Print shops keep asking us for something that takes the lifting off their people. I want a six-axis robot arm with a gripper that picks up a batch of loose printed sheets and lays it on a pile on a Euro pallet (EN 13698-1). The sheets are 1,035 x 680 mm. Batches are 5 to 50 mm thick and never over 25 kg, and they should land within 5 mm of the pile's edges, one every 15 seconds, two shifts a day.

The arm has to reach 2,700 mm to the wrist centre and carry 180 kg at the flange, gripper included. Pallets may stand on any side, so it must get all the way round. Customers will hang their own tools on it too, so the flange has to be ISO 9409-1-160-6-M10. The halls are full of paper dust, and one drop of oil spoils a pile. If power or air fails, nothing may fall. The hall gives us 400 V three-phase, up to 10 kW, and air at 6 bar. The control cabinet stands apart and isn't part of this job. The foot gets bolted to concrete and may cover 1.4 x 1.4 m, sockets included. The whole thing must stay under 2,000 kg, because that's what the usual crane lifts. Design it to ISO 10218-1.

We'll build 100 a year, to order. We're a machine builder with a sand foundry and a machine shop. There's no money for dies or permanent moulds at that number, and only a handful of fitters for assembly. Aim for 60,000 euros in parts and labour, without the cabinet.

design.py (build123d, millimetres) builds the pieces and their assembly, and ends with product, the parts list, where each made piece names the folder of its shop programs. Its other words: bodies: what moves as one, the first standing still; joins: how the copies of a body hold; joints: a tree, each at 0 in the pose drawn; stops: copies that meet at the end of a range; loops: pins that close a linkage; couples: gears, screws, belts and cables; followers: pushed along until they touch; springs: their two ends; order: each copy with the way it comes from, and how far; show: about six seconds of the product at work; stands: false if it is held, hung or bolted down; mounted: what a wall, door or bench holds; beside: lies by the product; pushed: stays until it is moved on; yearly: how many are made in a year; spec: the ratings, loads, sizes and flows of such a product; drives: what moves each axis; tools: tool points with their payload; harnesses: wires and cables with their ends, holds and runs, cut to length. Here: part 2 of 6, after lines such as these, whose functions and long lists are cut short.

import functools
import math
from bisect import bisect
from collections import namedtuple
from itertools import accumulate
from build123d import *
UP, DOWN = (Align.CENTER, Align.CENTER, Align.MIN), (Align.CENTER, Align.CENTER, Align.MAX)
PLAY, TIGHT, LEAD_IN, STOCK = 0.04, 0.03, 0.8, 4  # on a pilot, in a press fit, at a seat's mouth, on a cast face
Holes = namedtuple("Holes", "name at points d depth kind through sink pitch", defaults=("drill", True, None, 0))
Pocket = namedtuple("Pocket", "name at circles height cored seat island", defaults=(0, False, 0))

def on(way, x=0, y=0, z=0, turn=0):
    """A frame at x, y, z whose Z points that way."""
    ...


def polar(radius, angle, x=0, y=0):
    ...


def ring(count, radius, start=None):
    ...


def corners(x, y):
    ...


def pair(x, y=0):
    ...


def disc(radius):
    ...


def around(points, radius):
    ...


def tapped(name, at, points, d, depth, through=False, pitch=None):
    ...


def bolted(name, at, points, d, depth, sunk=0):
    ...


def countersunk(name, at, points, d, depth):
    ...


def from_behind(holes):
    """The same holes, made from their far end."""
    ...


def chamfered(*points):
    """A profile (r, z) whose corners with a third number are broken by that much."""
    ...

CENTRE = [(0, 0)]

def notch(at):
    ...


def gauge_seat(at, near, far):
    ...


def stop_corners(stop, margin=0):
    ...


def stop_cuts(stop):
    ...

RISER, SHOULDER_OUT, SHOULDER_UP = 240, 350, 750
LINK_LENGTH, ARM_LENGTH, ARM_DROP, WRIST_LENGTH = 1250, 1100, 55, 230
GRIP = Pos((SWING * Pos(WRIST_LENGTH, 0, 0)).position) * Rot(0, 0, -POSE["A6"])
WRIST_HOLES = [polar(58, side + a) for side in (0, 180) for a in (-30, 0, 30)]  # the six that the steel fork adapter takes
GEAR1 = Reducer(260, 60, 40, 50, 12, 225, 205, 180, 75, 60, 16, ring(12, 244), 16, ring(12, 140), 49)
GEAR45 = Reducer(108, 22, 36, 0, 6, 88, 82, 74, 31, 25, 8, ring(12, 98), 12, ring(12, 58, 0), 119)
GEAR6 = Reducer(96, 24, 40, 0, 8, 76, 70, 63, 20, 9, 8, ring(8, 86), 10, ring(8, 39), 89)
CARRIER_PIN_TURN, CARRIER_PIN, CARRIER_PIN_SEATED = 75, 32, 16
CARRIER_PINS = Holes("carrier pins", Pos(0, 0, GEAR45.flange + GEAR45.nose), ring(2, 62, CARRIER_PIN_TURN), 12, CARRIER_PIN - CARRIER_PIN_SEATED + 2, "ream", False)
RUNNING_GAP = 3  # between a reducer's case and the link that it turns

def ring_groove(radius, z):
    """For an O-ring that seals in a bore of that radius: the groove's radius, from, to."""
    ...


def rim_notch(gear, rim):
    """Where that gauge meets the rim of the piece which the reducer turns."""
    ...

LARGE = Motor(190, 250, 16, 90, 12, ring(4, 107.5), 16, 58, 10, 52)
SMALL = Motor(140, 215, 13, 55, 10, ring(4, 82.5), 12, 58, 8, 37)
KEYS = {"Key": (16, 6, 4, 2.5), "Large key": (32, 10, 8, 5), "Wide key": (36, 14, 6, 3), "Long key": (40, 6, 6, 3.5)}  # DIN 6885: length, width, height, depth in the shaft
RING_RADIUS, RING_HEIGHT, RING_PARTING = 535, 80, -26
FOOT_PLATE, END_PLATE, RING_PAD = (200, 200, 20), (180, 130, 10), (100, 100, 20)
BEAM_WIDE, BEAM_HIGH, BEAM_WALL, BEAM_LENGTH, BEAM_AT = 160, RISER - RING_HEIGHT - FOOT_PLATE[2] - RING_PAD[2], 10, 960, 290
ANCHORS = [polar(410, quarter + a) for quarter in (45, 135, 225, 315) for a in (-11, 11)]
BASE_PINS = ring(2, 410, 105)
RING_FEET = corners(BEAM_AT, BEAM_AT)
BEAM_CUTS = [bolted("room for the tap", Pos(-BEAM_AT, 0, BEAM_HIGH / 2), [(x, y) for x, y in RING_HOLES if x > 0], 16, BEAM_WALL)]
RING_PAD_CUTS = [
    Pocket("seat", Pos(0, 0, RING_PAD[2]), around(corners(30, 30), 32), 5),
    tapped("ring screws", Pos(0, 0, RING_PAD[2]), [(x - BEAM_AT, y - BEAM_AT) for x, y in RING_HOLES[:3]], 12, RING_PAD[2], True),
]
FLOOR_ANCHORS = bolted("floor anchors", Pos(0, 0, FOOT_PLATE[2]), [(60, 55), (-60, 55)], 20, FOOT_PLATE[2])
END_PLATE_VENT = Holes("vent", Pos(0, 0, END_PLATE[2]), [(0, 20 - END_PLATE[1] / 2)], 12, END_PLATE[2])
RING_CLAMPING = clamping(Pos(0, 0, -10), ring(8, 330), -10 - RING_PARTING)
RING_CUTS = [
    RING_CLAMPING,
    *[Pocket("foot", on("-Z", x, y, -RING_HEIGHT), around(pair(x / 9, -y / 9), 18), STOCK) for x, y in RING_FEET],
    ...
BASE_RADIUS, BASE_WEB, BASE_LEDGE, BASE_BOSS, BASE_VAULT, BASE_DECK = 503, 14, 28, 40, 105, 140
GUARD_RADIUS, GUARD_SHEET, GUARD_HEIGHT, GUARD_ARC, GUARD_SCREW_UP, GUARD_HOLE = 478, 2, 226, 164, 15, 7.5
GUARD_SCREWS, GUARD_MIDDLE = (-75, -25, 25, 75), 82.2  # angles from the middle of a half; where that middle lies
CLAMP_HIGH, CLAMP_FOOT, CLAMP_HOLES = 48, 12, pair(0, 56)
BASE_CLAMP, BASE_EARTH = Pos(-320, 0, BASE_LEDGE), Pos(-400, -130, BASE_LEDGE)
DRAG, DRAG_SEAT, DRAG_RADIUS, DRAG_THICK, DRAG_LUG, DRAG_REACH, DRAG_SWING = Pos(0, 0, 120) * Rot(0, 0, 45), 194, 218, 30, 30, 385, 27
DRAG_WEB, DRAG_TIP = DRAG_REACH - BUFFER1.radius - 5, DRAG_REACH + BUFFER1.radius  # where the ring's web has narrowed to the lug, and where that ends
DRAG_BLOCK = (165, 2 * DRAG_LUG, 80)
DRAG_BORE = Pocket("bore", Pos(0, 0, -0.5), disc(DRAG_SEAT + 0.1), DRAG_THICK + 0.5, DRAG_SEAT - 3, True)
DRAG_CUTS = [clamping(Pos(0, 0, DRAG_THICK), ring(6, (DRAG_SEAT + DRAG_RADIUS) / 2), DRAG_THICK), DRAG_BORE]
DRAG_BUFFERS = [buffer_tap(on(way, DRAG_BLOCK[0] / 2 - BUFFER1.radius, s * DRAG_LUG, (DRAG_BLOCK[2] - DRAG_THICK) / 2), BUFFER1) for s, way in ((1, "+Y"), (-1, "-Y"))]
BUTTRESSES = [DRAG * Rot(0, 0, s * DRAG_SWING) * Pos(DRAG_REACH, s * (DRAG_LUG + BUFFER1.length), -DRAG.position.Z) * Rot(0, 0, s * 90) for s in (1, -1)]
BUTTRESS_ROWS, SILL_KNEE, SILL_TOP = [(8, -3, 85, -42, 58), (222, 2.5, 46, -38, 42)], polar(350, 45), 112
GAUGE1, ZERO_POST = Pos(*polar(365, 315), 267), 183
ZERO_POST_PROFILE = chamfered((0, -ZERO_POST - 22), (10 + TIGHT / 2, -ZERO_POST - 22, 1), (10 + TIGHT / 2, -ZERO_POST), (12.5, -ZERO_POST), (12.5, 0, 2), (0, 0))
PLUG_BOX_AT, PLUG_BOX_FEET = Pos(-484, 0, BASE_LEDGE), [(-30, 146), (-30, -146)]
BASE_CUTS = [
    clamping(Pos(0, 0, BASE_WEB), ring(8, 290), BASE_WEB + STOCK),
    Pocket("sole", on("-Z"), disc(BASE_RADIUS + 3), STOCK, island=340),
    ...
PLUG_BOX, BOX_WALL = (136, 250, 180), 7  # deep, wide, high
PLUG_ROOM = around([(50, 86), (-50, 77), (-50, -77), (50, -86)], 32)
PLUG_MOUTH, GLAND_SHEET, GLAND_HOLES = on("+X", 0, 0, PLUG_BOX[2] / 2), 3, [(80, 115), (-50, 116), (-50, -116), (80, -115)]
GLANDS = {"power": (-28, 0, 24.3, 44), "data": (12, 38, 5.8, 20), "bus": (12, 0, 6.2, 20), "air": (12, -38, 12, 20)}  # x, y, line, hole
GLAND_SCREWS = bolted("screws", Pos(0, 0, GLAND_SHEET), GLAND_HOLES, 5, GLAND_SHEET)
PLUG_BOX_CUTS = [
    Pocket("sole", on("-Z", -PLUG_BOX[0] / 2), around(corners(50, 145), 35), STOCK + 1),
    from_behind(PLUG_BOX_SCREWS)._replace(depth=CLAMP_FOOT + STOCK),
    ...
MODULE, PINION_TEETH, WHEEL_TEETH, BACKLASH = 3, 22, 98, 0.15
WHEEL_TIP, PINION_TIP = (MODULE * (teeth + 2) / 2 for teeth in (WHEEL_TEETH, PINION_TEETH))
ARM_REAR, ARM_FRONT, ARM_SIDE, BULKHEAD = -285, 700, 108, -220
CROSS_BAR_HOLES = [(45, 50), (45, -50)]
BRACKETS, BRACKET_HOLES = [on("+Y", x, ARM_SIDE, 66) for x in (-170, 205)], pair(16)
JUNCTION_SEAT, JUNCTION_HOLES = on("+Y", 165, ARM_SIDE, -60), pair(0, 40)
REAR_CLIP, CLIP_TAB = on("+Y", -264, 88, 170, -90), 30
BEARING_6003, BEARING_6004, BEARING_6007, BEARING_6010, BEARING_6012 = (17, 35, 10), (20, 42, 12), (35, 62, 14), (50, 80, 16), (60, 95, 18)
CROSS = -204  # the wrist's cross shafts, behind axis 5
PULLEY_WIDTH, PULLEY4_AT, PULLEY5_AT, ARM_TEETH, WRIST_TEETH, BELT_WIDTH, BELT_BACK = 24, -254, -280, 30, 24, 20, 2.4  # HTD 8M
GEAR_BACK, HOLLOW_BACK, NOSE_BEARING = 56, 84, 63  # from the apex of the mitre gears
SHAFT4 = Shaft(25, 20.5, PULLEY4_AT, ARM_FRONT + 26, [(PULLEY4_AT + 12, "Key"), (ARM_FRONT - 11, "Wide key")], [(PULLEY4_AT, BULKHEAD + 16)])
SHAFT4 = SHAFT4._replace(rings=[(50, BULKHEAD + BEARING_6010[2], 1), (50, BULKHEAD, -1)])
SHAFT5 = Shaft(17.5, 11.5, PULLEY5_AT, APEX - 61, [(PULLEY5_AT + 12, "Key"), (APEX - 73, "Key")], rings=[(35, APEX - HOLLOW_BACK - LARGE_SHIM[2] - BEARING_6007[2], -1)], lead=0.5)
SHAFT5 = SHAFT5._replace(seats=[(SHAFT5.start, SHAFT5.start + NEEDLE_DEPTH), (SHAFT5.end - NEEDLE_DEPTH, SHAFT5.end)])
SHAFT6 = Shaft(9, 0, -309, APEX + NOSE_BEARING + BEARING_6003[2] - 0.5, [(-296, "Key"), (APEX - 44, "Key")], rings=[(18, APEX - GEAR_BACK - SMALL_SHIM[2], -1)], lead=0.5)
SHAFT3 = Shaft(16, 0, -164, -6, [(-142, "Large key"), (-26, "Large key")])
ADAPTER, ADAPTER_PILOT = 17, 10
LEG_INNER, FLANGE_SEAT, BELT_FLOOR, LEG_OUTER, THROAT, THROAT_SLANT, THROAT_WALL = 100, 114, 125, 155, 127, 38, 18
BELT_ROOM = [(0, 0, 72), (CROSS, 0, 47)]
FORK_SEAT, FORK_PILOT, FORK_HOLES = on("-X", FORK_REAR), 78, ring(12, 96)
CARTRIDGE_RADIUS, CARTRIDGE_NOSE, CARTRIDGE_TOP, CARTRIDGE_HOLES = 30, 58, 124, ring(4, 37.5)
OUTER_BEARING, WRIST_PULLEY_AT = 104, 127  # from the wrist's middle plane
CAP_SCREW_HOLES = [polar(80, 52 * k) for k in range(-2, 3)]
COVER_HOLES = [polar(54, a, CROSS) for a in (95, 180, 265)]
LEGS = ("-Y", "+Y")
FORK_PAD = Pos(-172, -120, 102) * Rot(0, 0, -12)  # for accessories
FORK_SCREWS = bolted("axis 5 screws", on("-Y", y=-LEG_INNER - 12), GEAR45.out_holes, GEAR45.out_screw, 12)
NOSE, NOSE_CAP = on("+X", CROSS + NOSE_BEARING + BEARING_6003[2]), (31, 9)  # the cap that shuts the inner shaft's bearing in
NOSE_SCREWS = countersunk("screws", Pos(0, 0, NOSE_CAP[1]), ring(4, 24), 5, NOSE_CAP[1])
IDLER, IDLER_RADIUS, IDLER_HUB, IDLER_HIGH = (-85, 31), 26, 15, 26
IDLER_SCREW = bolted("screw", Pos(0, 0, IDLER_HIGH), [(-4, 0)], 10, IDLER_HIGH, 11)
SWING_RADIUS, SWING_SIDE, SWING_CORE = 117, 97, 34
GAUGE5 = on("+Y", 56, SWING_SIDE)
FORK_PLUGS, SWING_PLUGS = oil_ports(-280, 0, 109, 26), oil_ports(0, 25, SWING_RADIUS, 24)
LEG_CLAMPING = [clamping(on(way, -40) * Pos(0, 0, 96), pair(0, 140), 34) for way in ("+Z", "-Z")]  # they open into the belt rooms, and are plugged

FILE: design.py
FORK_CUTS = [
    *LEG_CLAMPING,
    *[Pocket("cover face", on(w) * Pos(0, 0, LEG_OUTER), [(0, 0, 104), (CROSS, 0, 86)], STOCK) for w in LEGS],
    *[Pocket("belt room", on(w) * Pos(0, 0, BELT_FLOOR), BELT_ROOM, LEG_OUTER - BELT_FLOOR) for w in LEGS],
    *[Pocket("flange seat", on(w) * Pos(x, 0, FLANGE_SEAT), disc(45.5), BELT_FLOOR - FLANGE_SEAT) for w in LEGS for x in (0, CROSS)],
    *[Pocket("cartridge bore", on(w) * Pos(CROSS, 0, 55), disc(CARTRIDGE_RADIUS), FLANGE_SEAT - 55, seat=True) for w in LEGS],
    *[Pocket("axis 5 bore", on(w) * Pos(0, 0, 95), disc(r), FLANGE_SEAT - 95, seat=True) for w, r in zip(LEGS, (GEAR45.bore, CARTRIDGE_RADIUS))],
    *[tapped("cartridge screws", on(w) * Pos(CROSS, 0, FLANGE_SEAT), CARTRIDGE_HOLES, 6, 12) for w in LEGS],
    *[tapped("axis 5 cartridge screws", on(w) * Pos(0, 0, FLANGE_SEAT), CARTRIDGE_HOLES, 6, 18, True) for w in LEGS],
    *[tapped("cover screws", on(w) * Pos(0, 0, LEG_OUTER), COVER_HOLES + CAP_SCREW_HOLES, 5, 11) for w in LEGS],
    Pocket("screw seat", FORK_SCREWS.at, disc(71), BELT_FLOOR + FORK_SCREWS.at.position.Y, island=45),
    FORK_SCREWS._replace(depth=FORK_SCREWS.depth + STOCK),
    *[Pocket("carrier face", on(w, y=11 - LEG_INNER) * Pos(0, 0, -0.5), around(pair(80), 11), 78) for w in ("+Z", "-Z")],
    Pocket("accessory pad", FORK_PAD, disc(26), STOCK),
    tapped("accessory hole", FORK_PAD, CENTRE, 12, 24),
    Pocket("rear face", FORK_SEAT, disc(120), STOCK, FORK_PILOT - STOCK),
    Pocket("adapter pilot", FORK_SEAT * Pos(0, 0, -ADAPTER_PILOT - 1), disc(FORK_PILOT), ADAPTER_PILOT + 1, FORK_PILOT - STOCK, True),
    tapped("adapter screws", FORK_SEAT, FORK_HOLES, 8, 22),
    Holes("driver holes", on("-X", CROSS - 8), WRIST_HOLES, 20, 60, "flat"),
    *FORK_PLUGS,
    *[tapped("idler screw", on(w) * Pos(*IDLER, BELT_FLOOR), IDLER_SCREW.points, 10, BELT_FLOOR - LEG_INNER - 2, True) for w in LEGS],
    gauge_seat(GAUGE5, 5, BELT_FLOOR - SWING_SIDE),
    Pocket("cap face", NOSE, disc(NOSE_CAP[0] + 3), STOCK),
    Pocket("nose bearing seat", NOSE * Pos(0, 0, -BEARING_6003[2]), disc(BEARING_6003[1] / 2), BEARING_6003[2], seat=True),
    Holes("shaft hole", NOSE, CENTRE, 28, 28, "flat"),
    tapped("cap screws", NOSE, NOSE_SCREWS.points, 5, 9),
]
ADAPTER_NOSE, ADAPTER_RIM = 82, 109
# The adapter is the rear wall of the fork's oil bath: one O-ring seals its pilot, and one each screw hole at the carrier's face
ADAPTER_RING_AT, SCREW_RING, SCREW_RING_SEAT = ADAPTER + ADAPTER_PILOT / 2, (7, 2), (18, 1.5)
ADAPTER_GROOVE = ring_groove(FORK_PILOT, ADAPTER_RING_AT)
ADAPTER_SCREWS = bolted("carrier screws", Pos(0, 0, ADAPTER + ADAPTER_PILOT), WRIST_HOLES, GEAR45.out_screw, ADAPTER + ADAPTER_PILOT)
ADAPTER_PROFILE = chamfered(
    (25, 0, LEAD_IN), (GEAR45.carrier, 0), (GEAR45.carrier, -3, LEAD_IN), (ADAPTER_RIM, -3, 1), (ADAPTER_RIM, ADAPTER, 0.5), (FORK_PILOT - 1.5 * PLAY, ADAPTER),
    (FORK_PILOT - 1.5 * PLAY, ADAPTER + ADAPTER_PILOT, 1), (38, ADAPTER + ADAPTER_PILOT), (38, ADAPTER_NOSE, 1), (BEARING_6007[1] / 2, ADAPTER_NOSE, LEAD_IN),
    (BEARING_6007[1] / 2, ADAPTER_NOSE - BEARING_6007[2]), (25, ADAPTER_NOSE - BEARING_6007[2]),
)
ADAPTER_CUTS = [
    bolted("fork screws", on("-Z", z=-3), FORK_HOLES, 8, ADAPTER + 3, 9),
    from_behind(ADAPTER_SCREWS)._replace(sink=SCREW_RING_SEAT),
    from_behind(CARRIER_PINS)._replace(at=on("-Z"), depth=CARRIER_PIN_SEATED),
    notch(Pos(0, 0, -GEAR45.flange - GEAR45.nose) * rim_notch(GEAR45, ADAPTER_RIM)),
]
SEAT_6004, JOURNAL, STUB = BEARING_6004[1] / 2, BEARING_6004[0] / 2 + 0.005, 9  # k5 journals
# The seals run on a hardened, plunge-ground track, 0.2 under the journals so that the bearings pass it freely
TRACK, TRACK_LEAD, WRIST_SEAL_AT = 9.9, 9.3, CARTRIDGE_TOP - 7
# A shim under each cartridge, chosen from 0.2 to 0.8 in steps of 0.05, sets its mitre gear's mounting distance
CARTRIDGE_FLANGE, CARTRIDGE_SHIM = 45, 0.5
CARTRIDGE_HEAD = [(CARTRIDGE_FLANGE, CARTRIDGE_TOP, 0.5), (SEAT_6004, CARTRIDGE_TOP, LEAD_IN), (SEAT_6004, OUTER_BEARING), (18, OUTER_BEARING)]
CARTRIDGE_PROFILE = chamfered(
    (18, CARTRIDGE_NOSE + BEARING_6004[2]), (SEAT_6004, CARTRIDGE_NOSE + BEARING_6004[2]), (SEAT_6004, CARTRIDGE_NOSE, LEAD_IN),
    (CARTRIDGE_RADIUS - 0.01, CARTRIDGE_NOSE, 1), (CARTRIDGE_RADIUS - 0.01, FLANGE_SEAT + CARTRIDGE_SHIM), (CARTRIDGE_FLANGE, FLANGE_SEAT + CARTRIDGE_SHIM, 0.5), *CARTRIDGE_HEAD,
)
PILOT_BUSH_PROFILE = chamfered((18, 90), (GEAR45.bore - 0.01, 90, 1), (GEAR45.bore - 0.01, FLANGE_SEAT), (CARTRIDGE_FLANGE, FLANGE_SEAT, 0.5), *CARTRIDGE_HEAD)
CARTRIDGE_SCREWS = bolted("screws", Pos(0, 0, CARTRIDGE_TOP), CARTRIDGE_HOLES, 6, CARTRIDGE_TOP - FLANGE_SEAT, 6.5)
CARTRIDGE_CUTS = [CARTRIDGE_SCREWS, tapped("jacking threads", CARTRIDGE_SCREWS.at, pair(38), 6, CARTRIDGE_SCREWS.depth, True)]
SEAL_TRACK = [(JOURNAL, WRIST_SEAL_AT - 1), (TRACK, WRIST_SEAL_AT), (TRACK, WRIST_PULLEY_AT - 2), (TRACK_LEAD, WRIST_PULLEY_AT)]
PULLEY_END, REDUCER_END = ([*SEAL_TRACK, (STUB, WRIST_PULLEY_AT), (STUB, tip, LEAD_IN), (0, tip)] for tip in (152, 176))
MITRE_END = [(0, 31), (STUB, 31, LEAD_IN), (STUB, GEAR_BACK), (12, GEAR_BACK), (12, CARTRIDGE_NOSE), (JOURNAL, CARTRIDGE_NOSE)]
CROSS_SHAFT_PROFILE, INPUT_SHAFT_PROFILE = chamfered(*MITRE_END, *PULLEY_END), chamfered(*MITRE_END, *REDUCER_END)
STUB_SHAFT_PROFILE = chamfered((0, 40), (GEAR45.hollow - 0.005, 40, 1), (GEAR45.hollow - 0.005, 86, 1), (12, 86), (12, OUTER_BEARING), (JOURNAL, OUTER_BEARING), *PULLEY_END)
MITRE_KEY, PULLEY_KEY = (STUB, 44, "Key"), (STUB, WRIST_PULLEY_AT + 12, "Key")
WRIST_KEYS = {"Cross shaft": [MITRE_KEY, PULLEY_KEY], "Input shaft": [MITRE_KEY, (STUB, 152, "Long key")], "Stub shaft": [(GEAR45.hollow, 62, "Wide key"), PULLEY_KEY]}
MITRE_MODULE, SMALL_MITRE, LARGE_MITRE = 2.5, 20, 32
# Each hub has a set screw opposite its key, in a tooth gap if there are teeth: bore radius, outer radius, height, teeth
HUBS = {
    "Pinion": (LARGE.shaft, PINION_TIP, 46, PINION_TEETH), "Motor pulley": (SMALL.shaft, 24, 34, 0), "Wrist pulley": (SHAFT6.radius, 30, 12, WRIST_TEETH),
    "Outer shaft pulley": (SHAFT4.radius, 38, 12, ARM_TEETH), "Middle shaft pulley": (SHAFT5.radius, 38, 12, ARM_TEETH),
    "Small mitre gear": (SHAFT6.radius, 14, 46, 0), "Large mitre gear": (SHAFT6.radius, 22, 50, 0), "Hollow mitre gear": (SHAFT5.radius, 26, 71, 0),
    "Elbow coupling": (SHAFT3.radius, 25, -26, 0), "Wrist coupling": (SHAFT6.radius, 22, -296, 0),
}
SET_SCREWS = {
    name: tapped("set screw", Rot(0, 0, teeth and 180 / teeth) * on("-X", -outer, 0, z), CENTRE, 5, outer - inner + 1, True)
    for name, (inner, outer, z, teeth) in HUBS.items()
}

FLANGE_THICK, FLANGE_RIM = 30, 100
WRIST_BUFFERS = [tapped("buffer", on(way, 135, 58) * Pos(0, 0, 85.5), CENTRE, 8, 13) for way in ("+Z", "-Z")]  # they meet the fork's throat
SEAT5 = on("-Y", y=GEAR45.flange + GEAR45.nose - LEG_INNER)
SWING_FRONT = WRIST_LENGTH - FLANGE_THICK - GEAR6.flange - GEAR6.nose
SEAT6 = on("+X", SWING_FRONT)
TORQUE_PIN = on("+Y", 157, SWING_SIDE)  # a screw head that keeps the feed-through's stator from turning
SWING_HOLES = [tapped("accessory hole", Rot(0, angle, 0) * Pos(0, 68, 81.5) * Rot(-40, 0, 0) * Pos(0, 0, 33.4), CENTRE, 8, 12) for angle in (-52, -36)]  # in its rounded edge
SWING_SEAL = Pocket("seal seat", on("+Y", y=SWING_SIDE - BEARING_6012[2] - 10), disc(37.5), 10, SWING_CORE, True)
SWING_CUTS = [
    Pocket("axis 5 face", SEAT5, disc(SWING_RADIUS + 1), 14, GEAR45.pilot - STOCK),
    Pocket("axis 5 pilot", SEAT5 * Pos(0, 0, -GEAR45.spigot - 1), disc(GEAR45.pilot), GEAR45.spigot + 1, 52, True),
    tapped("axis 5 screws", SEAT5, GEAR45.case_holes, GEAR45.case_screw, 20),
    Pocket("side face", on("+Y", y=SWING_SIDE), disc(100), STOCK, SWING_CORE),
    Pocket("bearing seat", on("+Y", y=SWING_SIDE - BEARING_6012[2]), disc(BEARING_6012[1] / 2), BEARING_6012[2], SWING_CORE, True),
    SWING_SEAL,
    Pocket("torque pin seat", TORQUE_PIN, disc(10), STOCK),
    tapped("torque pin", TORQUE_PIN, CENTRE, 10, 13),
    Pocket("axis 6 face", SEAT6, disc(106), STOCK, GEAR6.pilot - STOCK),
    Pocket("axis 6 pilot", SEAT6 * Pos(0, 0, -GEAR6.spigot - 1), disc(GEAR6.pilot), GEAR6.spigot + 1, 26, True),
    Pocket("flange seat", on("+X", FLANGE_SEAT), disc(45.5), 13, 26),
    Pocket("cartridge bore", on("+X", 42), disc(CARTRIDGE_RADIUS), FLANGE_SEAT - 42, 26, True),
    tapped("cartridge screws", on("+X", FLANGE_SEAT), CARTRIDGE_HOLES, 6, 12),
    tapped("axis 6 screws", SEAT6, GEAR6.case_holes, GEAR6.case_screw, 17),
    *[Pocket("buffer seat", tap.at, disc(17), STOCK) for tap in WRIST_BUFFERS],
    *WRIST_BUFFERS,
    *SWING_PLUGS,
    *SWING_HOLES,
    notch(GAUGE5),
]
TOOL_HOLES, TOOL_PIN, TOOL_PILOT = ring(6, 80), [(80, 0)], 50  # ISO 9409-1-160-6-M10
FLANGE_PROFILE = chamfered(
    (15, 0), (GEAR6.carrier, 0), (GEAR6.carrier, -5, LEAD_IN), (FLANGE_RIM, -5, 1), (FLANGE_RIM, FLANGE_THICK, 1),
    (TOOL_PILOT, FLANGE_THICK, LEAD_IN), (TOOL_PILOT, FLANGE_THICK - 8), (15, FLANGE_THICK - 8),
)
FLANGE_SCREWS = bolted("carrier screws", Pos(0, 0, FLANGE_THICK - 8), GEAR6.out_holes, GEAR6.out_screw, FLANGE_THICK - 8, 10.5)
FLANGE_CUTS = [
    FLANGE_SCREWS,
    tapped("tool screws", Pos(0, 0, FLANGE_THICK), TOOL_HOLES, 10, 23),
    Holes("tool pin", Pos(0, 0, FLANGE_THICK), TOOL_PIN, 10, 12, "ream", False),
    notch(Pos(0, 0, -GEAR6.flange - GEAR6.nose) * rim_notch(GEAR6, FLANGE_RIM)),
]

# ------------------------------------------------------------------ hose package

HOSE, TOOL_HOSE, ELBOW_HOSE, TRUNK, DATA_BUNDLE, WRIST_HOSE, ARM_BUNDLE = 63.5, 59.5, 53, 31, 18, 39, 29  # outside diameters
RETRACTOR_RING, RETRACTOR_Y, SHELF, BRACKET_SHEET, BRACKET_WIDTH = 62, 172, 128, 6, 60
RETRACTOR = Pos(0, RETRACTOR_Y, SHELF + RETRACTOR_RING)
RETRACTOR_RINGS, RETRACTOR_HOLES = [at.position.X for at in BRACKETS], pair(0, 22)
# A collar on the hose slides in the sleeve against a spring, which pulls the slack back with 80 to 180 N
SLEEVE_BORE, SLEEVE_NECK, SLEEVE_ROOM, COLLAR, RETRACTOR_STROKE = 42, 36, (RETRACTOR_RINGS[0] + 10, RETRACTOR_RINGS[1] - 10), 40, 240
CROSS_BAR_SHEET, ELBOW_CLAMP = 8, on("-Z", 125, -200, 0, 90)  # on the front pad
JUNCTION_X, JUNCTION_TOP, JUNCTION_SHEET = 200, 20, 8
JUNCTION_CLAMP, JUNCTION_BLOCK, JUNCTION_BLOCK_HOLES = Pos(70, 490, JUNCTION_TOP), on("+X", JUNCTION_X + JUNCTION_SHEET, 375, -70), pair(0, 45)
BEND, BRACKET_TOE, BRACKET_REACH, CLIP_Y = 1.2, 20, 185, 252
BRACKET_SCREWS = bolted("pad screws", Pos(0, 0, BRACKET_SHEET), BRACKET_HOLES, 8, BRACKET_SHEET)
SHELF_SCREWS = bolted("retractor screws", on("+Y", 0, BRACKETS[0].position.Z - SHELF + BRACKET_SHEET, RETRACTOR_Y - ARM_SIDE), RETRACTOR_HOLES, 8, BRACKET_SHEET)
BRACKET_CUTS = [BRACKET_SCREWS, SHELF_SCREWS, tapped("clip screw", Pos(0, 0, CLIP_Y + CLIP_TAB - RETRACTOR_Y) * SHELF_SCREWS.at, CENTRE, 6, BRACKET_SHEET, True)]
CROSS_BAR = [(25, 72, 10), (25, -90, 20), (52, -222, 10), (198, -222, 10), (198, -178, 10), (100, -130, 30), (75, 72, 10)]
CROSS_BAR_SCREWS = bolted("pad screws", Pos(0, 0, CROSS_BAR_SHEET), CROSS_BAR_HOLES, 8, CROSS_BAR_SHEET)
CROSS_BAR_CUTS = [CROSS_BAR_SCREWS, tapped("clamp screws", ELBOW_CLAMP, CLAMP_HOLES, 8, CROSS_BAR_SHEET, True)]
JUNCTION = on("-X", JUNCTION_X + JUNCTION_SHEET)  # the plate is drawn lying on its front, with X for upwards
JUNCTION_FOOT, JUNCTION_SHELF, JUNCTION_FLANGES = (-120, 0), (215, 415, 565), (60, 160)
WEB_TOP, WEB_SIDE = JUNCTION_TOP - 3 * JUNCTION_SHEET, ARM_SIDE + 3 * JUNCTION_SHEET
JUNCTION_WEB = [(WEB_TOP, WEB_SIDE), (WEB_TOP, JUNCTION_SHELF[2]), (-25, JUNCTION_SHELF[2]), (-60, 440), (-130, 440), (-350, 275), (-370, WEB_SIDE)]
JUNCTION_SCREWS = bolted("pad screws", JUNCTION.inverse() * JUNCTION_SEAT * Pos(0, 0, JUNCTION_SHEET), JUNCTION_HOLES, 8, JUNCTION_SHEET)
JUNCTION_CUTS = [
    JUNCTION_SCREWS,
    tapped("clamp screws", JUNCTION.inverse() * JUNCTION_CLAMP, CLAMP_HOLES, 8, JUNCTION_SHEET, True),
    tapped("block screws", JUNCTION.inverse() * JUNCTION_BLOCK, JUNCTION_BLOCK_HOLES, 6, JUNCTION_SHEET, True),
]

# ------------------------------------------------------------------ gripper
# Drawn from the middle of the tool flange, with the product's directions.

LEFT, RIGHT, FRONT, BACK, TOP, BOTTOM, WALL, FLOOR_SHEET = -195, 320, -280, 370, -45, -265, 12, 6
BRIDGE_WIDTH, BRIDGE_THICK, FLOOR_WINDOW = 250, 25, 100  # the window lets a key reach the tool screws
CORNER_SCREWS, BRIDGE_SCREWS = (-75, -155, -235), (-100, -35, 35, 100)
WINDOWS, WINDOW_RADIUS = [*[(y, -205) for y in (-80, 20, 120, 220)], (-70, -110), (230, -110)], 22
FLOOR_HOLES = [*[(x, y) for x in (-130, 60) for y in (FRONT + WALL / 2, BACK - WALL / 2)], *[(RIGHT - WALL / 2, y) for y in (-200, 300)]]
ROD_RADIUS, ROD_OUT, ROD_THREAD, ROD_PITCH = 5, 28, 22, 1.25  # ISO 6432, bore 25: MM, WF, AM and KK
ROD_NUT, NOSE_NUT = tapped("thread", Pos(0, 0, 5), CENTRE, 10, 5, True, ROD_PITCH), tapped("thread", Pos(0, 0, 11), CENTRE, 22, 11, True)
# Drawn in, the foot's sole clears a level batch of 62 on the fingers; it reaches 15 below the top of the pile.
FOOT_AT, FOOT_DOWN, FOOT_UP, FOOT_STROKE, FOOT_HIGH, FOOT_THREAD, SENSOR_AT = (215, -150), -470, -420, 250, 30, 16, (65, -235)
FOOT_RAM = FOOT_UP + FOOT_HIGH - FOOT_THREAD + ROD_THREAD + ROD_OUT  # the cylinder's shoulder
STIRRUP_SHEET, STIRRUP_WIDTH, STIRRUP_WEB, STIRRUP_REACH, FLOOR_SLOT = 6, 50, 40, 85, [(0, 0, 22), (-85, 0, 22)]
STIRRUP, STIRRUP_HIGH = Pos(*FOOT_AT, FOOT_RAM - STIRRUP_SHEET) * Rot(0, 0, 90), BOTTOM - FLOOR_SHEET - FOOT_RAM + STIRRUP_SHEET
STIRRUP_SCREWS = bolted("floor screws", on("-Z", STIRRUP_REACH - 14, 0, STIRRUP_HIGH - STIRRUP_SHEET), pair(0, 14), 6, STIRRUP_SHEET)
STIRRUP_CUTS = [Holes("cylinder nose", Pos(0, 0, STIRRUP_SHEET), CENTRE, 22.5, STIRRUP_SHEET), from_behind(STIRRUP_SCREWS)]
VALVES, VALVE_HOLES = Pos(50, 205, BOTTOM), pair(148)
FLOOR_TIE = Pos(125, -40, BOTTOM) * Rot(0, 0, 90)
TOOL_TURN = Rot(0, 0, -90)  # the flange's pin lies to the front
# Air and fieldbus cross axis 6 in a rotary feed-through between flange and gripper, so that the hose doesn't wind up
STATOR, FEED_CORE, FEED_RIM, FEED_PAD = Pos(GRIP.position), 98, 124, 128
BRIDGE_PILOT = 40
FEED_PROFILE = chamfered(
    (0, TOP), (33, TOP), (33, TOP - 6), (BRIDGE_PILOT - PLAY, TOP - 6, 1), (BRIDGE_PILOT - PLAY, TOP), (FEED_CORE, TOP, 1), (FEED_CORE, 0, 1),
    (TOOL_PILOT - PLAY, 0), (TOOL_PILOT - PLAY, 6, 1), (0, 6),
)
FEED_CUTS = [bolted("tool screws", TOOL_TURN, TOOL_HOLES, 10, -TOP), *[Pocket("pin slot", TOOL_TURN * on(way, *TOOL_PIN[0], z), around(pair(1), 5.01), 14) for way, z in (("+Z", -14), ("-Z", TOP + 14))]]
FEED_INLETS, FEED_OUTLETS = [on("-Y", x, 70, -20) for x in (140, 168)], [on("-Z", x, 0, TOP) for x in (16, -16)]
HOLDER_TURN = -16  # the holder and its clamp stand beside the fork's left leg when axis 5 is on its buffer
HOLDER, HOLDER_SHEET, HOLDER_TILT, HOLDER_ROOT = Rot(0, 0, HOLDER_TURN) * on("+X", FEED_PAD), 8, 50, 43
HOLDER_SIDE = [(0, 32), (30, 32), (72, 68), (116, 68)]  # half the outline of its slanted leg
HOLDER_BEND = (BEND + 1) * HOLDER_SHEET
HOLDER_LEG = Pos(0, 0, HOLDER_BEND) * Rot(0, -HOLDER_TILT, 0) * Pos(0, 0, -HOLDER_BEND)
TOOL_CLAMP = HOLDER_LEG * Pos(94, 0, HOLDER_SHEET)
HOLDER_SCREWS = bolted("stator screws", Pos(-28, 0, HOLDER_SHEET), pair(0, 18), 8, HOLDER_SHEET)
HOLDER_CUTS = [HOLDER_SCREWS, tapped("clamp screws", TOOL_CLAMP, CLAMP_HOLES, 8, HOLDER_SHEET, True)]
FOOT_PROFILE = chamfered((0, 0), (54, 0, 2), (54, 8, 1), (14, 12), (14, FOOT_HIGH, 1), (0, FOOT_HIGH))
FOOT_CUTS = [tapped("rod", Pos(0, 0, FOOT_HIGH), CENTRE, 10, FOOT_THREAD + 3, pitch=ROD_PITCH)]
TOOL_SCREWS = bolted("tool screws", on("-Z", z=TOP - BRIDGE_THICK) * TOOL_TURN, TOOL_HOLES, 10, BRIDGE_THICK)
BRIDGE_CUTS = [
    Pocket("pilot", Pos(0, 0, TOP - BRIDGE_THICK - 0.5), disc(BRIDGE_PILOT), BRIDGE_THICK + 0.5, seat=True),
    from_behind(TOOL_SCREWS),
    Holes("pin", Pos(0, 0, TOP) * TOOL_TURN, TOOL_PIN, 10, 12, "ream", False),
    *[tapped("wall screws", on(w, x, 0, TOP - BRIDGE_THICK / 2), [(0, y) for y in BRIDGE_SCREWS], 8, 21) for w, x in (("-X", LEFT + WALL), ("+X", RIGHT - WALL))],
]

# A slide is drawn from its corner of the box, pulled in against its stop: X is its way out from under the batch, and hand * Y leads away from the wall.
Side = namedtuple("Side", "name frame hand reach hanger")
SIDES = [Side("right", Pos(RIGHT, BACK), 1, 400, 365), Side("left", Pos(LEFT, FRONT) * Rot(0, 0, -90), -1, 285, -80)]
# Fully out, the level fingers are clear of a flat batch. The jaws close on it 115 out, where the position transmitter stops the slide
# and its 5/3 valve locks it; from there to the stop the slides give the paper the slack for its sag.
SLIDE_STROKE, SLIDE_Z, RAIL_HIGH, RAIL_LENGTH, RAIL_AT = 250, -235, 40, 640, -177  # size 25 profile rail
BLOCKS, BLOCK_HOLES, RAIL_HOLES = (-55, -185), corners(17.5, 17.5), [(x, 0) for x in range(-300, 301, 120)]
SLIDE_BEAM = (505, 60, 50)  # behind the corner, wide, high
SLIDE_Y, SLIDE_TOP = RAIL_HIGH + SLIDE_BEAM[1] / 2, SLIDE_Z + SLIDE_BEAM[2] / 2
RAM_Z, RAM_AT, LUG_AT, POST_AT = -186, -35, 0, -80
RAM_HOLDER, LUG, POST = (20, 40, 92), (20, 50, 40), (20, 200, 40)
CHAIN_Z, CHAIN_WIDTH, CHAIN_THICK, CHAIN_BEND, CHAIN_HOLES = -110, 100, 30, 100, pair(0, 36)
CHAIN_RADIUS = (RAIL_HIGH + SLIDE_BEAM[1] + POST[2]) / 2
CHAIN_START, HOSE_SLOT, RAM_HOSE_HOLE = -230, -165, -420
RAM_HOLDER_CUTS = [tapped("wall screws", on("-Z"), pair(0, 11), 6, 16), tapped("cylinder nose", on("-X", -RAM_HOLDER[0] / 2, 0, SLIDE_Y), CENTRE, 22, RAM_HOLDER[0], True)]
LUG_SCREWS = bolted("beam screws", Pos(0, 0, LUG[2]), pair(0, 17), 6, LUG[2])
LUG_CUTS = [LUG_SCREWS, tapped("rod", on("-X", -LUG[0] / 2, 0, RAM_Z - SLIDE_TOP), CENTRE, 10, LUG[0], True, ROD_PITCH)]
POST_Z = SLIDE_Z - 25 + POST[1] / 2
POST_SCREWS = bolted("beam screws", Pos(0, SLIDE_Z - POST_Z, POST[2]), pair(0, 13), 6, POST[2])
POST_CUTS = [POST_SCREWS, tapped("chain screws", Pos(0, CHAIN_Z - POST_Z, POST[2]), CHAIN_HOLES, 6, 12)]

# A clamp is drawn from the batch's lower edge: X leads out of the paper and Z stands square on it.
PALLET, PILE, PALLET_AT, PILE_AT = (1200, 800, 144), (1035, 680, 256), (315, 50), (265, 85)
BATCH, BATCH_TILT, BATCH_BEND, BATCH_RAMP = 40, 30, 400, 220
PILE_TOP = PALLET[2] + PILE[2] - GRIP.position.Z
BATCH_LIFT = BATCH_BEND * (1 - math.cos(math.radians(BATCH_TILT))) + BATCH_RAMP * math.sin(math.radians(BATCH_TILT))
CLAMP_BODY, CLAMP_PIVOT, JAW_STROKE, JAW_OPEN = (25, 80, 170), (24.5, 0, 78), 60, 22  # the jaws grip batches from 2 to 60
HANGER, HANGER_OFF, SWIVEL_HOLES, SWIVEL_FLANGE_HOLES = (80, 20), 55, corners(27, 27), pair(0, 13)
SWIVEL_Z = PILE_TOP + BATCH_LIFT + (Rot(0, -BATCH_TILT, 0) * Pos(*CLAMP_PIVOT)).position.Z
HANGER_TOP = SLIDE_Z - SLIDE_BEAM[2] / 2 - SWIVEL_Z
HANGER_SCREWS = bolted("actuator screws", Pos(0, 0, HANGER[1] / 2), SWIVEL_HOLES, 6, HANGER[1], 7)
HANGER_CUTS = [
    Pocket("flange hole", Pos(0, 0, -HANGER[1] / 2 - 0.5), disc(23), HANGER[1] + 0.5),
    HANGER_SCREWS,
    tapped("beam screws", on("+Y", y=HANGER_TOP), pair(20), 8, 22),
]
FINGER, FINGER_HOLES = [(37, 40), (-40, 40), (-110, 24), (-110, -24), (-40, -40), (37, -40)], [(CLAMP_PIVOT[0], y) for y in (25, -25)]
FINGER_SHEET, FINGER_BEVEL, FINGER_LAND = 10, 25, 2.5
JAW, JAW_AT, JAW_HOLES, PAD_SHEET = (110, 78, 8), -48, [(-21, y) for y in (16, -16)], 4
JAW_RAM_AT, JAW_RAM_HALF, JAW_RAM_HOLES = Pos(-21, 0, 130), 45, corners(20, 28)
SWIVEL_SCREWS = bolted("swivel screws", on("+Y", CLAMP_PIVOT[0], CLAMP_BODY[1] / 2, CLAMP_PIVOT[2]), SWIVEL_FLANGE_HOLES, 8, CLAMP_BODY[1])
JAW_RAM_SCREWS = bolted("cylinder screws", on("+X", CLAMP_PIVOT[0] + CLAMP_BODY[0] / 2, 0, JAW_RAM_AT.position.Z), JAW_RAM_HOLES, 6, CLAMP_BODY[0], 10)
CLAMP_BODY_CUTS = [JAW_RAM_SCREWS, SWIVEL_SCREWS, tapped("finger screws", on("-Z"), FINGER_HOLES, 6, 17)]


def hanger_frame(side):
    """On the swivel's axis, with X along the batch's diagonal."""
    return side.frame * Pos(side.hanger, side.hand * SLIDE_Y, SWIVEL_Z) * Rot(0, 0, side.hand * 45)


def clamp_frame(side):
    return hanger_frame(side) * Pos(0, -side.hand * HANGER_OFF, 0) * Rot(0, -BATCH_TILT, 0) * Pos(*CLAMP_PIVOT).inverse()


def off_wall(side, x, out, z):
    """A frame of a slide whose Z leads away from the wall and whose Y is up."""
    return on("+Y", x, out, z, 180) if side.hand > 0 else on("-Y", x, -out, z)


def tie_mounts(side):
    """Where the clamp's hoses are tied to a beam: on its outer side, and underneath."""
    outer = [off_wall(side, x, RAIL_HIGH + SLIDE_BEAM[1], SLIDE_Z) * Rot(0, 0, turn) for x, turn in ((30, 0), (150, 0) if side.hand > 0 else (225, 30))]
    under = [(200, 0)] * (side.hand < 0) + [(side.hanger - 105, side.hand * 55)]
    return outer + [on("-Z", x, side.hand * SLIDE_Y, SLIDE_Z - SLIDE_BEAM[2] / 2, turn) for x, turn in under]


def slide_beam_cuts(side):
    top = Pos(0, side.hand * SLIDE_Y, SLIDE_TOP)
    return [
        bolted("hanger screws", top * Pos(side.hanger, 0) * Rot(0, 0, side.hand * 45), pair(20), 8, SLIDE_BEAM[2], 9),
        tapped("lug screws", top * Pos(LUG_AT, 0), LUG_SCREWS.points, 6, 13),
        tapped("rail screws", off_wall(side, RAIL_AT, RAIL_HIGH, SLIDE_Z) * on("-Z"), RAIL_HOLES, 6, 15),
        tapped("post screws", off_wall(side, POST_AT, RAIL_HIGH + SLIDE_BEAM[1], SLIDE_Z), POST_SCREWS.points, 6, 13),
    ]


# The box's walls are drawn flat; these frames stand them up.
WALLS = {
    "left": Location(Plane.YZ.offset(LEFT)), "right": Location(Plane.YZ.offset(RIGHT - WALL)),
    "front": Location(Plane.XZ.offset(-FRONT - WALL)), "back": Location(Plane.XZ.offset(-BACK)),
}
WALL_TOP = Pos(0, 0, WALL)
WALL_SCREWS = countersunk("corner screws", WALL_TOP, [(y, z) for y in (FRONT + WALL / 2, BACK - WALL / 2) for z in CORNER_SCREWS], 5, WALL)
WALL_BRIDGE_SCREWS = countersunk("bridge screws", WALL_TOP, [(y, TOP - BRIDGE_THICK / 2) for y in BRIDGE_SCREWS], 8, WALL)
FLOOR_SCREWS = bolted("wall screws", Pos(0, 0, FLOOR_SHEET), FLOOR_HOLES, 6, FLOOR_SHEET)

FLOOR_CUTS = [
    FLOOR_SCREWS,
    *[tapped(name, FLOOR_SCREWS.at * at, points, d, FLOOR_SHEET, True) for name, at, points, d in (
        ("stirrup screws", STIRRUP * Pos(STIRRUP_SCREWS.at.position.X, 0, -STIRRUP.position.Z), STIRRUP_SCREWS.points, 6),
        ("pile sensor", Pos(*SENSOR_AT), CENTRE, 18), ("valve screws", VALVES * Pos(0, 0, -BOTTOM), VALVE_HOLES, 6),
    )],
]
FINGER_SCREWS = countersunk("screws", on("-Z"), FINGER_HOLES, 6, FINGER_SHEET)
JAW_SCREWS = countersunk("screws", on("-Z"), JAW_HOLES, 6, JAW[2])


def wall_cuts(name):
    flat = WALLS[name].inverse()
    under = [(x, -y) for x, y in FLOOR_HOLES if 0 < (flat * Pos(x, y)).position.Z < WALL]
    cuts = [tapped("floor screws", flat * on("-Z", z=BOTTOM), under, 6, 13)] if under else []
    if name in ("left", "right"):
        cuts += [from_behind(holes) if name == "left" else holes for holes in (WALL_SCREWS, WALL_BRIDGE_SCREWS)]
    else:
        cuts += [tapped("corner screw", on(w, x, z, WALL / 2), CENTRE, 5, 15) for w, x in (("-X", LEFT + WALL), ("+X", RIGHT - WALL)) for z in CORNER_SCREWS]
    if side := {"back": SIDES[0], "left": SIDES[1]}.get(name):
        at = flat * side.frame
        cuts += [bolted("guide block screws", at * off_wall(side, x, 0, SLIDE_Z), BLOCK_HOLES, 6, WALL) for x in BLOCKS]
        cuts.append(bolted("holder screws", at * off_wall(side, RAM_AT, 0, RAM_Z), RAM_HOLDER_CUTS[0].points, 6, WALL))
        cuts.append(tapped("chain screws", at * off_wall(side, CHAIN_START, 0, CHAIN_Z), CHAIN_HOLES, 6, WALL, True))
    return cuts


def keyseats(places):
    """places: the shaft's radius, the middle of the key and its name."""
    sized = [(*place, *KEYS[place[2]]) for place in places]
    return [Pocket(f"{name} seat", on("+X", r - depth, 0, z), around(pair((length - width) / 2), (width - TIGHT) / 2), depth + 0.1) for r, z, name, length, width, _, depth in sized]


# ------------------------------------------------------------------ features that many pieces share


def tangents(circles):
    """For each circle of a band laid anticlockwise round them all: the angles at which the band meets and leaves it.
    One with a negative radius presses on the band from outside."""
    leave = [
        math.degrees(math.atan2(v - y, u - x) - math.acos((r - s) / math.hypot(u - x, v - y)))
        for (x, y, r), (u, v, s) in zip(circles, circles[1:] + circles[:1])
    ]
    return [(a, a + (b - a) % 360 - 360 * (r < 0)) for a, b, (*_, r) in zip(leave[-1:] + leave[:-1], leave, circles)]


def band(circles):
    """The sketch inside a band laid round circles (x, y, r)."""
    with BuildSketch() as sketch:
        if len(circles) == 1:
            with Locations(circles[0][:2]):
                Circle(circles[0][2])
        else:
            arcs = [[polar(r, t, x, y) for t in (a, (a + b) / 2, b)] for (x, y, r), (a, b) in zip(circles, tangents(circles))]
            with BuildLine():
                for arc, following in zip(arcs, arcs[1:] + arcs[:1]):
                    ThreePointArc(*arc)
                    Line(arc[2], following[0])
            make_face()
    return sketch.sketch


def outline(points):
    """The sketch of a polygon; a third number rounds that corner."""
    with BuildSketch() as sketch:
        with BuildLine():
            Polyline(*[p[:2] for p in points], close=True)
        make_face()
        for x, y, radius in (p for p in points if len(p) > 2):
            fillet(sketch.vertices().sort_by_distance((x, y, 0))[0], radius)
    return sketch.sketch


def raised(sketch, at, height, taper=0, mode=Mode.ADD):
    """Extrudes a sketch from the plane at."""
    return extrude(at * sketch, height, dir=Plane(at).z_dir, taper=taper, mode=mode)


def boss(circles, at, depth, draft=3, mode=Mode.ADD):
    """A pad whose top, without its machining stock, lies on the plane at, and which widens down into the casting."""
    grow = (depth + STOCK) * math.tan(math.radians(draft))
    loft([at * Pos(0, 0, STOCK) * band(circles), at * Pos(0, 0, -depth) * band([(x, y, r + grow) for x, y, r in circles])], ruled=True, mode=mode)


def turned(profile, at=Pos(), mode=Mode.ADD):
    """Revolves a profile (r, z) about the Z of at."""
    return revolve(at * Location(Plane.XZ) * outline(profile), Axis(at.position, Plane(at).z_dir), mode=mode)


def rod(radius, start, end, at=Pos(), points=CENTRE, mode=Mode.ADD):
    with Locations(*[at * Pos(x, y, start) for x, y in points]):
        Cylinder(radius, end - start, align=UP, mode=mode)


def bore(radius, start, end, at=Pos(), points=CENTRE):
    rod(radius, start, end, at, points, Mode.SUBTRACT)


def block(x, y, z, mode=Mode.ADD):
    """A box between three pairs of limits."""
    with Locations((sum(x) / 2, sum(y) / 2, sum(z) / 2)):
        Box(x[1] - x[0], y[1] - y[0], z[1] - z[0], mode=mode)


def keyway(radius, start, end, width=KEYS["Key"][1], depth=1.8):
    block((0, radius + depth), (-width / 2, width / 2), (start, end), Mode.SUBTRACT)


def machine(cuts):
    """Takes pockets and holes out of the piece."""
    for cut in cuts:
        if isinstance(cut, Holes):
            if cut.kind == "tap" and not cut.through:
                bore((cut.d - cut.pitch) / 2, -cut.depth - 2 * cut.pitch, 0, cut.at, cut.points)
            bore(cut.d / 2, -cut.depth - 0.5 * cut.through, 0.5, cut.at, cut.points)
            if cut.sink and cut.sink[1]:
                bore(cut.sink[0] / 2, -cut.sink[1], 0.5, cut.at, cut.points)
            elif cut.sink:
                with Locations(*[cut.at * Pos(x, y) for x, y in cut.points]):
                    Cone(1, cut.sink[0] / 2, cut.sink[0] / 2 - 1, align=DOWN, mode=Mode.SUBTRACT)
        elif cut.island:
            turned([(cut.island, 0), (cut.circles[0][2], 0), (cut.circles[0][2], cut.height), (cut.island, cut.height)], cut.at, Mode.SUBTRACT)
        elif cut.seat:
            r, h = cut.circles[0][2], cut.height
            turned([(0, 0), (r, 0), (r, h - LEAD_IN), (r + LEAD_IN + 0.2, h + 0.2), (0, h + 0.2)], cut.at, Mode.SUBTRACT)
        else:
            raised(band(cut.circles), cut.at, cut.height + 0.2, mode=Mode.SUBTRACT)


def section(x, y0, y1, z0, z1, n, mid, spans):
    """The outline across X at x: y0 to y1 wide at height mid, z0 to z1 high, with draft from mid. n: 2 an ellipse, 6 nearly square."""
    y, half, edges = (y0 + y1) / 2, (y1 - y0) / 2, []
    for high in (z1 - mid, z0 - mid):
        lean = math.tan(math.radians(1.5)) * abs(high)
        turns = [k * math.pi / 400 for k in range(401)]
        rise = [abs(math.sin(t)) ** (2 / n) if 0 < k < 400 else 0 for k, t in enumerate(turns)]
        fine = [Vector(x, y + (half - lean * r) * math.copysign(abs(math.cos(t)) ** (2 / n), math.cos(t)), mid + high * r) for t, r in zip(turns, rise)]
        run = [0, *accumulate((b - a).length for a, b in zip(fine, fine[1:]))]
        spots = [(bisect(run, s := run[-1] * k / spans) - 1, s) for k in range(1, spans)]
        points = [fine[0], *(fine[i] + (fine[i + 1] - fine[i]) * ((s - run[i]) / (run[i + 1] - run[i])) for i, s in spots), fine[-1]]
        ways = [Vector(0, -lean, way * high).normalized() * (run[-1] / spans) for way in (1, -1)]
        edges.append(Edge.make_spline(points, ways, parameters=list(range(spans + 1)), scale=False))
    return Wire(edges)


def even(rows, count):
    """Rows at even steps, on curves that pass through the given ones and never overshoot them."""
    steps = [math.hypot(b[0] - a[0], max(abs(v - u) for u, v in zip(a[1:5], b[1:5]))) for a, b in zip(rows, rows[1:])]
    rates = [[(v - u) / h for u, v in zip(a, b)] for a, b, h in zip(rows, rows[1:], steps)]
    slopes = [rates[0], *([2 * p * q / (p + q) if p * q > 0 else 0 for p, q in zip(a, b)] for a, b in zip(rates, rates[1:])), rates[-1]]
    for i in range(count):
        s, k = i * sum(steps) / (count - 1), 0
        while k < len(steps) - 1 and s > steps[k]:
            s, k = s - steps[k], k + 1
        t, h = s / steps[k], steps[k]
        yield [
            (1 + 2 * t) * (1 - t) ** 2 * a + t * (1 - t) ** 2 * h * p + t * t * (3 - 2 * t) * b + t * t * (t - 1) * h * q
            for a, b, p, q in zip(rows[k], rows[k + 1], slopes[k], slopes[k + 1])
        ]


def flowing(rows, at=Plane.XY, count=16, spans=12):
    """A smooth solid along X through rows (x, y0, y1, z0, z1, n, mid)."""
    return Solid.make_loft([at * section(*row, spans) for row in even(rows, count)])


def involute(teeth):
    """The sketch of a spur gear, pressure angle 20 degrees, with a tooth on +X."""
    pitch = MODULE * teeth / 2
    base, root, tip = pitch * math.cos(math.radians(20)), pitch - 1.25 * MODULE, pitch + MODULE

    def roll(r):
        angle = math.acos(min(base / r, 1))
        return math.degrees(math.tan(angle) - angle)

    def flank(r, k, side):
        return polar(r, 360 * k / teeth + side * (90 / teeth - math.degrees(BACKLASH / 2 / pitch) + roll(pitch) - roll(r)))

    start = max(base, root)
    with BuildSketch() as sketch:
        edges = []
        for k in range(teeth):
            for side in (-1, 1):
                edges.append(Edge.make_three_point_arc(*[flank(r, k, side) for r in (start, (start + tip) / 2, tip)]))
                if root < start:
                    edges.append(Edge.make_line(flank(root, k, side), flank(start, k, side)))
            edges += [Edge.make_line(flank(tip, k, -1), flank(tip, k, 1)), Edge.make_line(flank(root, k, 1), flank(root, k + 1, -1))]
        add(Face(Wire(edges)))
    return sketch.sketch


def grooved(grooves):
    """Turns grooves (radius, from, to) into the outside."""
    for r, low, high in grooves:
        turned([(r, low), (2 * r, low), (2 * r, high), (r, high)], mode=Mode.SUBTRACT)


def lathe_piece(profile, cuts=(), grooves=()):
    with BuildPart() as piece:
        turned(profile)
        grooved(grooves)
        machine(cuts)
    return piece.part


def cast_piece(skin, room, cuts):
    with BuildPart() as piece:
        add(skin)
        if room:
            add(room, mode=Mode.SUBTRACT)
        machine(cuts)
    return piece.part


def plate_piece(sketch, thickness, cuts=()):
    with BuildPart() as piece:
        raised(sketch, Pos(), thickness)
        machine(cuts)
    return piece.part


# ------------------------------------------------------------------ foundation and base


def make_floor_beam():
    with BuildPart() as beam:
        with BuildSketch(Plane.XZ):
            RectangleRounded(BEAM_WIDE, BEAM_HIGH, 2 * BEAM_WALL)
            RectangleRounded(BEAM_WIDE - 2 * BEAM_WALL, BEAM_HIGH - 2 * BEAM_WALL, BEAM_WALL, mode=Mode.SUBTRACT)
        extrude(amount=BEAM_LENGTH / 2, both=True)
        machine(BEAM_CUTS)
    return beam.part


def make_foot_plate():
    return bar_piece(FOOT_PLATE, [FLOOR_ANCHORS])


def make_end_plate():
    return bar_piece(END_PLATE, [END_PLATE_VENT])


def make_ring_pad():
    return bar_piece(RING_PAD, RING_PAD_CUTS)


def ring_skin():
    with BuildPart() as skin:
        turned([
            (346, STOCK), (BASE_RADIUS - 2, STOCK), (RING_RADIUS, RING_PARTING), (RING_RADIUS - 2, 2 - RING_HEIGHT, 4),
            (RING_RADIUS - 18, 2 - RING_HEIGHT, 4), (RING_RADIUS - 22, RING_PARTING, 10), (345, RING_PARTING),
        ])
        for x, y in RING_FEET:
            boss(around(pair(x / 9, -y / 9), 15), on("-Z", x, y, -RING_HEIGHT), RING_HEIGHT + RING_PARTING + 2)
        for x, y in ANCHORS + BASE_PINS:
            boss(disc(21), on("-Z", x, y, -50), 26)
        for x, y in RING_CLAMPING.points:
            raised(band([(x, y, 14), (1.1 * x, 1.1 * y, 24)]), Pos(0, 0, RING_PARTING), RING_CLAMPING.depth, 3)
    return skin.part


def make_foundation_ring():
    return cast_piece(ring_skin(), None, RING_CUTS)


def base_skin():
    top = BASE_DECK + GEAR1.nose - RUNNING_GAP + STOCK
    with BuildPart() as skin:
        turned([
            (0, -STOCK), (BASE_RADIUS, -STOCK), (BASE_RADIUS - 1, 14, 6), (GUARD_RADIUS + 6, BASE_LEDGE + 2), (GUARD_RADIUS + 4, 58),
            (GUARD_RADIUS - 20, 58, 4), (GUARD_RADIUS - 23, BASE_WEB, 8), (206, BASE_WEB, 16), (200, top), (GEAR1.carrier - STOCK, top),
            (GEAR1.carrier - STOCK - 1, BASE_DECK + STOCK), (0, BASE_DECK + STOCK),
        ])
        for angle in (0, 45, 90, 135, 225, 270, 315):  # ribs
            ends = [on("+X", x) * outline([(5, -9), (high, -6), (high, 6), (5, 9)]) for x, high in ((190, 125), (GUARD_RADIUS - 15, 50))]
            loft([Rot(0, 0, angle) * end for end in ends], ruled=True)
        for x, y in ANCHORS:
            boss(disc(30), Pos(x, y, BASE_BOSS), 32)
        for neighbours in zip(ANCHORS[::2], ANCHORS[1::2]):  # a pad ties each pair of bosses, so that one riser feeds both
            boss(around(neighbours, 21), Pos(0, 0, BASE_LEDGE + STOCK), 24)
        for x, y in BASE_PINS:
            boss(disc(20), Pos(x, y, BASE_LEDGE), 20)
        boss(around(CLAMP_HOLES, 24), BASE_CLAMP, 20)
        boss(disc(14), BASE_EARTH, 20)
        boss(disc(18), GAUGE1 * Pos(0, 0, -ZERO_POST), 76, 2)
        for at, s in zip(BUTTRESSES, (1, -1)):  # their backs bend in with the rim
            plans = [(z, [(face, outer), (back, outer + 0.7 * back), (back, inner + 0.4 * back), (face, inner)]) for z, face, back, outer, inner in BUTTRESS_ROWS]
            loft([at * Pos(0, 0, z) * band([(x + (8 if k in (0, 3) else -8), s * y, 8) for k, (x, y) in enumerate(plan)][::s]) for z, plan in plans], ruled=True)
            root, *rim = (tuple((at * Pos(x, s * y)).position)[:2] for x, y in ((30, 40), (16, -26), (62, 2)))
            boss(around([root, SILL_KNEE], 17 + s / 2), Pos(0, 0, SILL_TOP - STOCK), SILL_TOP - BASE_WEB, 1.5)
            boss(around(rim, 19), Pos(0, 0, 52), 42)
        boss(around(corners(40, 146), 22), PLUG_BOX_AT * Pos(10, 0), BASE_LEDGE + STOCK)
    return skin.part


def base_room():
    """The vault under the deck, the way up for the harness and its tunnel from the rear."""
    with BuildPart() as room:
        turned([(0, -STOCK), (180, -STOCK), (176, BASE_VAULT - STOCK, 12), (60, BASE_VAULT - STOCK), (60, BASE_DECK + STOCK), (0, BASE_DECK + STOCK)])
        raised(band(around(corners(24, 30), 18)), on("-X", -140, 0, 58), 90)
    return room.part


def make_base():
    return cast_piece(base_skin(), base_room(), BASE_CUTS)


def drag_ring_blank():
    with BuildSketch() as blank:
        add(band([(0, 0, DRAG_RADIUS), (DRAG_WEB - 10, 0, DRAG_LUG)]))
        Rectangle(DRAG_TIP, 2 * DRAG_LUG, align=(Align.MIN, Align.CENTER))
        Circle(DRAG_BORE.cored, mode=Mode.SUBTRACT)
    return blank.sketch


def make_drag_ring():
    return plate_piece(drag_ring_blank(), DRAG_THICK, DRAG_CUTS)


def make_drag_lug():
    return bar_piece(DRAG_BLOCK, DRAG_BUFFERS)


def make_stop(stop):
    return plate_piece(outline(stop_corners(stop)), stop.high, stop_cuts(stop))


def make_zero_post():
    return lathe_piece(ZERO_POST_PROFILE, [notch(Pos())])


def make_guard():
    with BuildPart() as guard:
        with BuildSketch(Plane.XZ.rotated((0, 0, -GUARD_ARC / 2))):
            with Locations((GUARD_RADIUS, 0)):
                Rectangle(GUARD_SHEET, GUARD_HEIGHT, align=Align.MIN)
        revolve(axis=Axis.Z, revolution_arc=GUARD_ARC)
        for angle in GUARD_SCREWS:
            bore(GUARD_HOLE / 2, -2, 4, Rot(0, 0, angle) * on("+X", GUARD_RADIUS, 0, GUARD_SCREW_UP))
    return guard.part


def plug_box_skin():
    deep, wide, high = PLUG_BOX
    with BuildPart() as skin:
        raised(band(around(corners(high / 2 - 9.7, wide / 2 - 12), 12)), on("-X", STOCK, 0, high / 2 - 2.3), deep + 2 * STOCK, 1.2)
        raised(band(around(corners(5.5, 158), 4)), on("-X", STOCK, 0, 5.5), 56 + STOCK, 1.2)
    return skin.part


def plug_box_room():
    deep, _, high = PLUG_BOX
    with BuildPart() as room:
        raised(band(PLUG_ROOM), on("-X", STOCK, 0, high / 2), deep - BOX_WALL + STOCK, 1.5)
        fillet(room.faces().sort_by(Axis.X)[0].edges(), 3)
    return room.part


def make_connector_box():
    return cast_piece(plug_box_skin(), plug_box_room(), PLUG_BOX_CUTS)


def make_gland_plate():
    holes = [Holes("grommet", GLAND_SCREWS.at, [(x, y)], d, GLAND_SHEET) for x, y, _, d in GLANDS.values()]
    return plate_piece(band(around(corners(*GLAND_HOLES[0]), 9)), GLAND_SHEET, [GLAND_SCREWS, *holes])


# ------------------------------------------------------------------ column


def bell(rows):
    """A loft through circles about axis 2 that lean more and more toward the mouth."""
    return Solid.make_loft([Pos(SHOULDER_OUT, y, SHOULDER_UP) * Rot(0, 0, -slant) * on("+Y", turn=150) * Wire.make_circle(r) for y, r, slant in rows])


def cheek(circles, start, end, edge):
    with BuildPart() as wall:
        raised(band(circles), on("-Y", y=end), end - start)
        fillet(wall.faces().filter_by(Axis.Y).edges(), edge)
    return wall.part
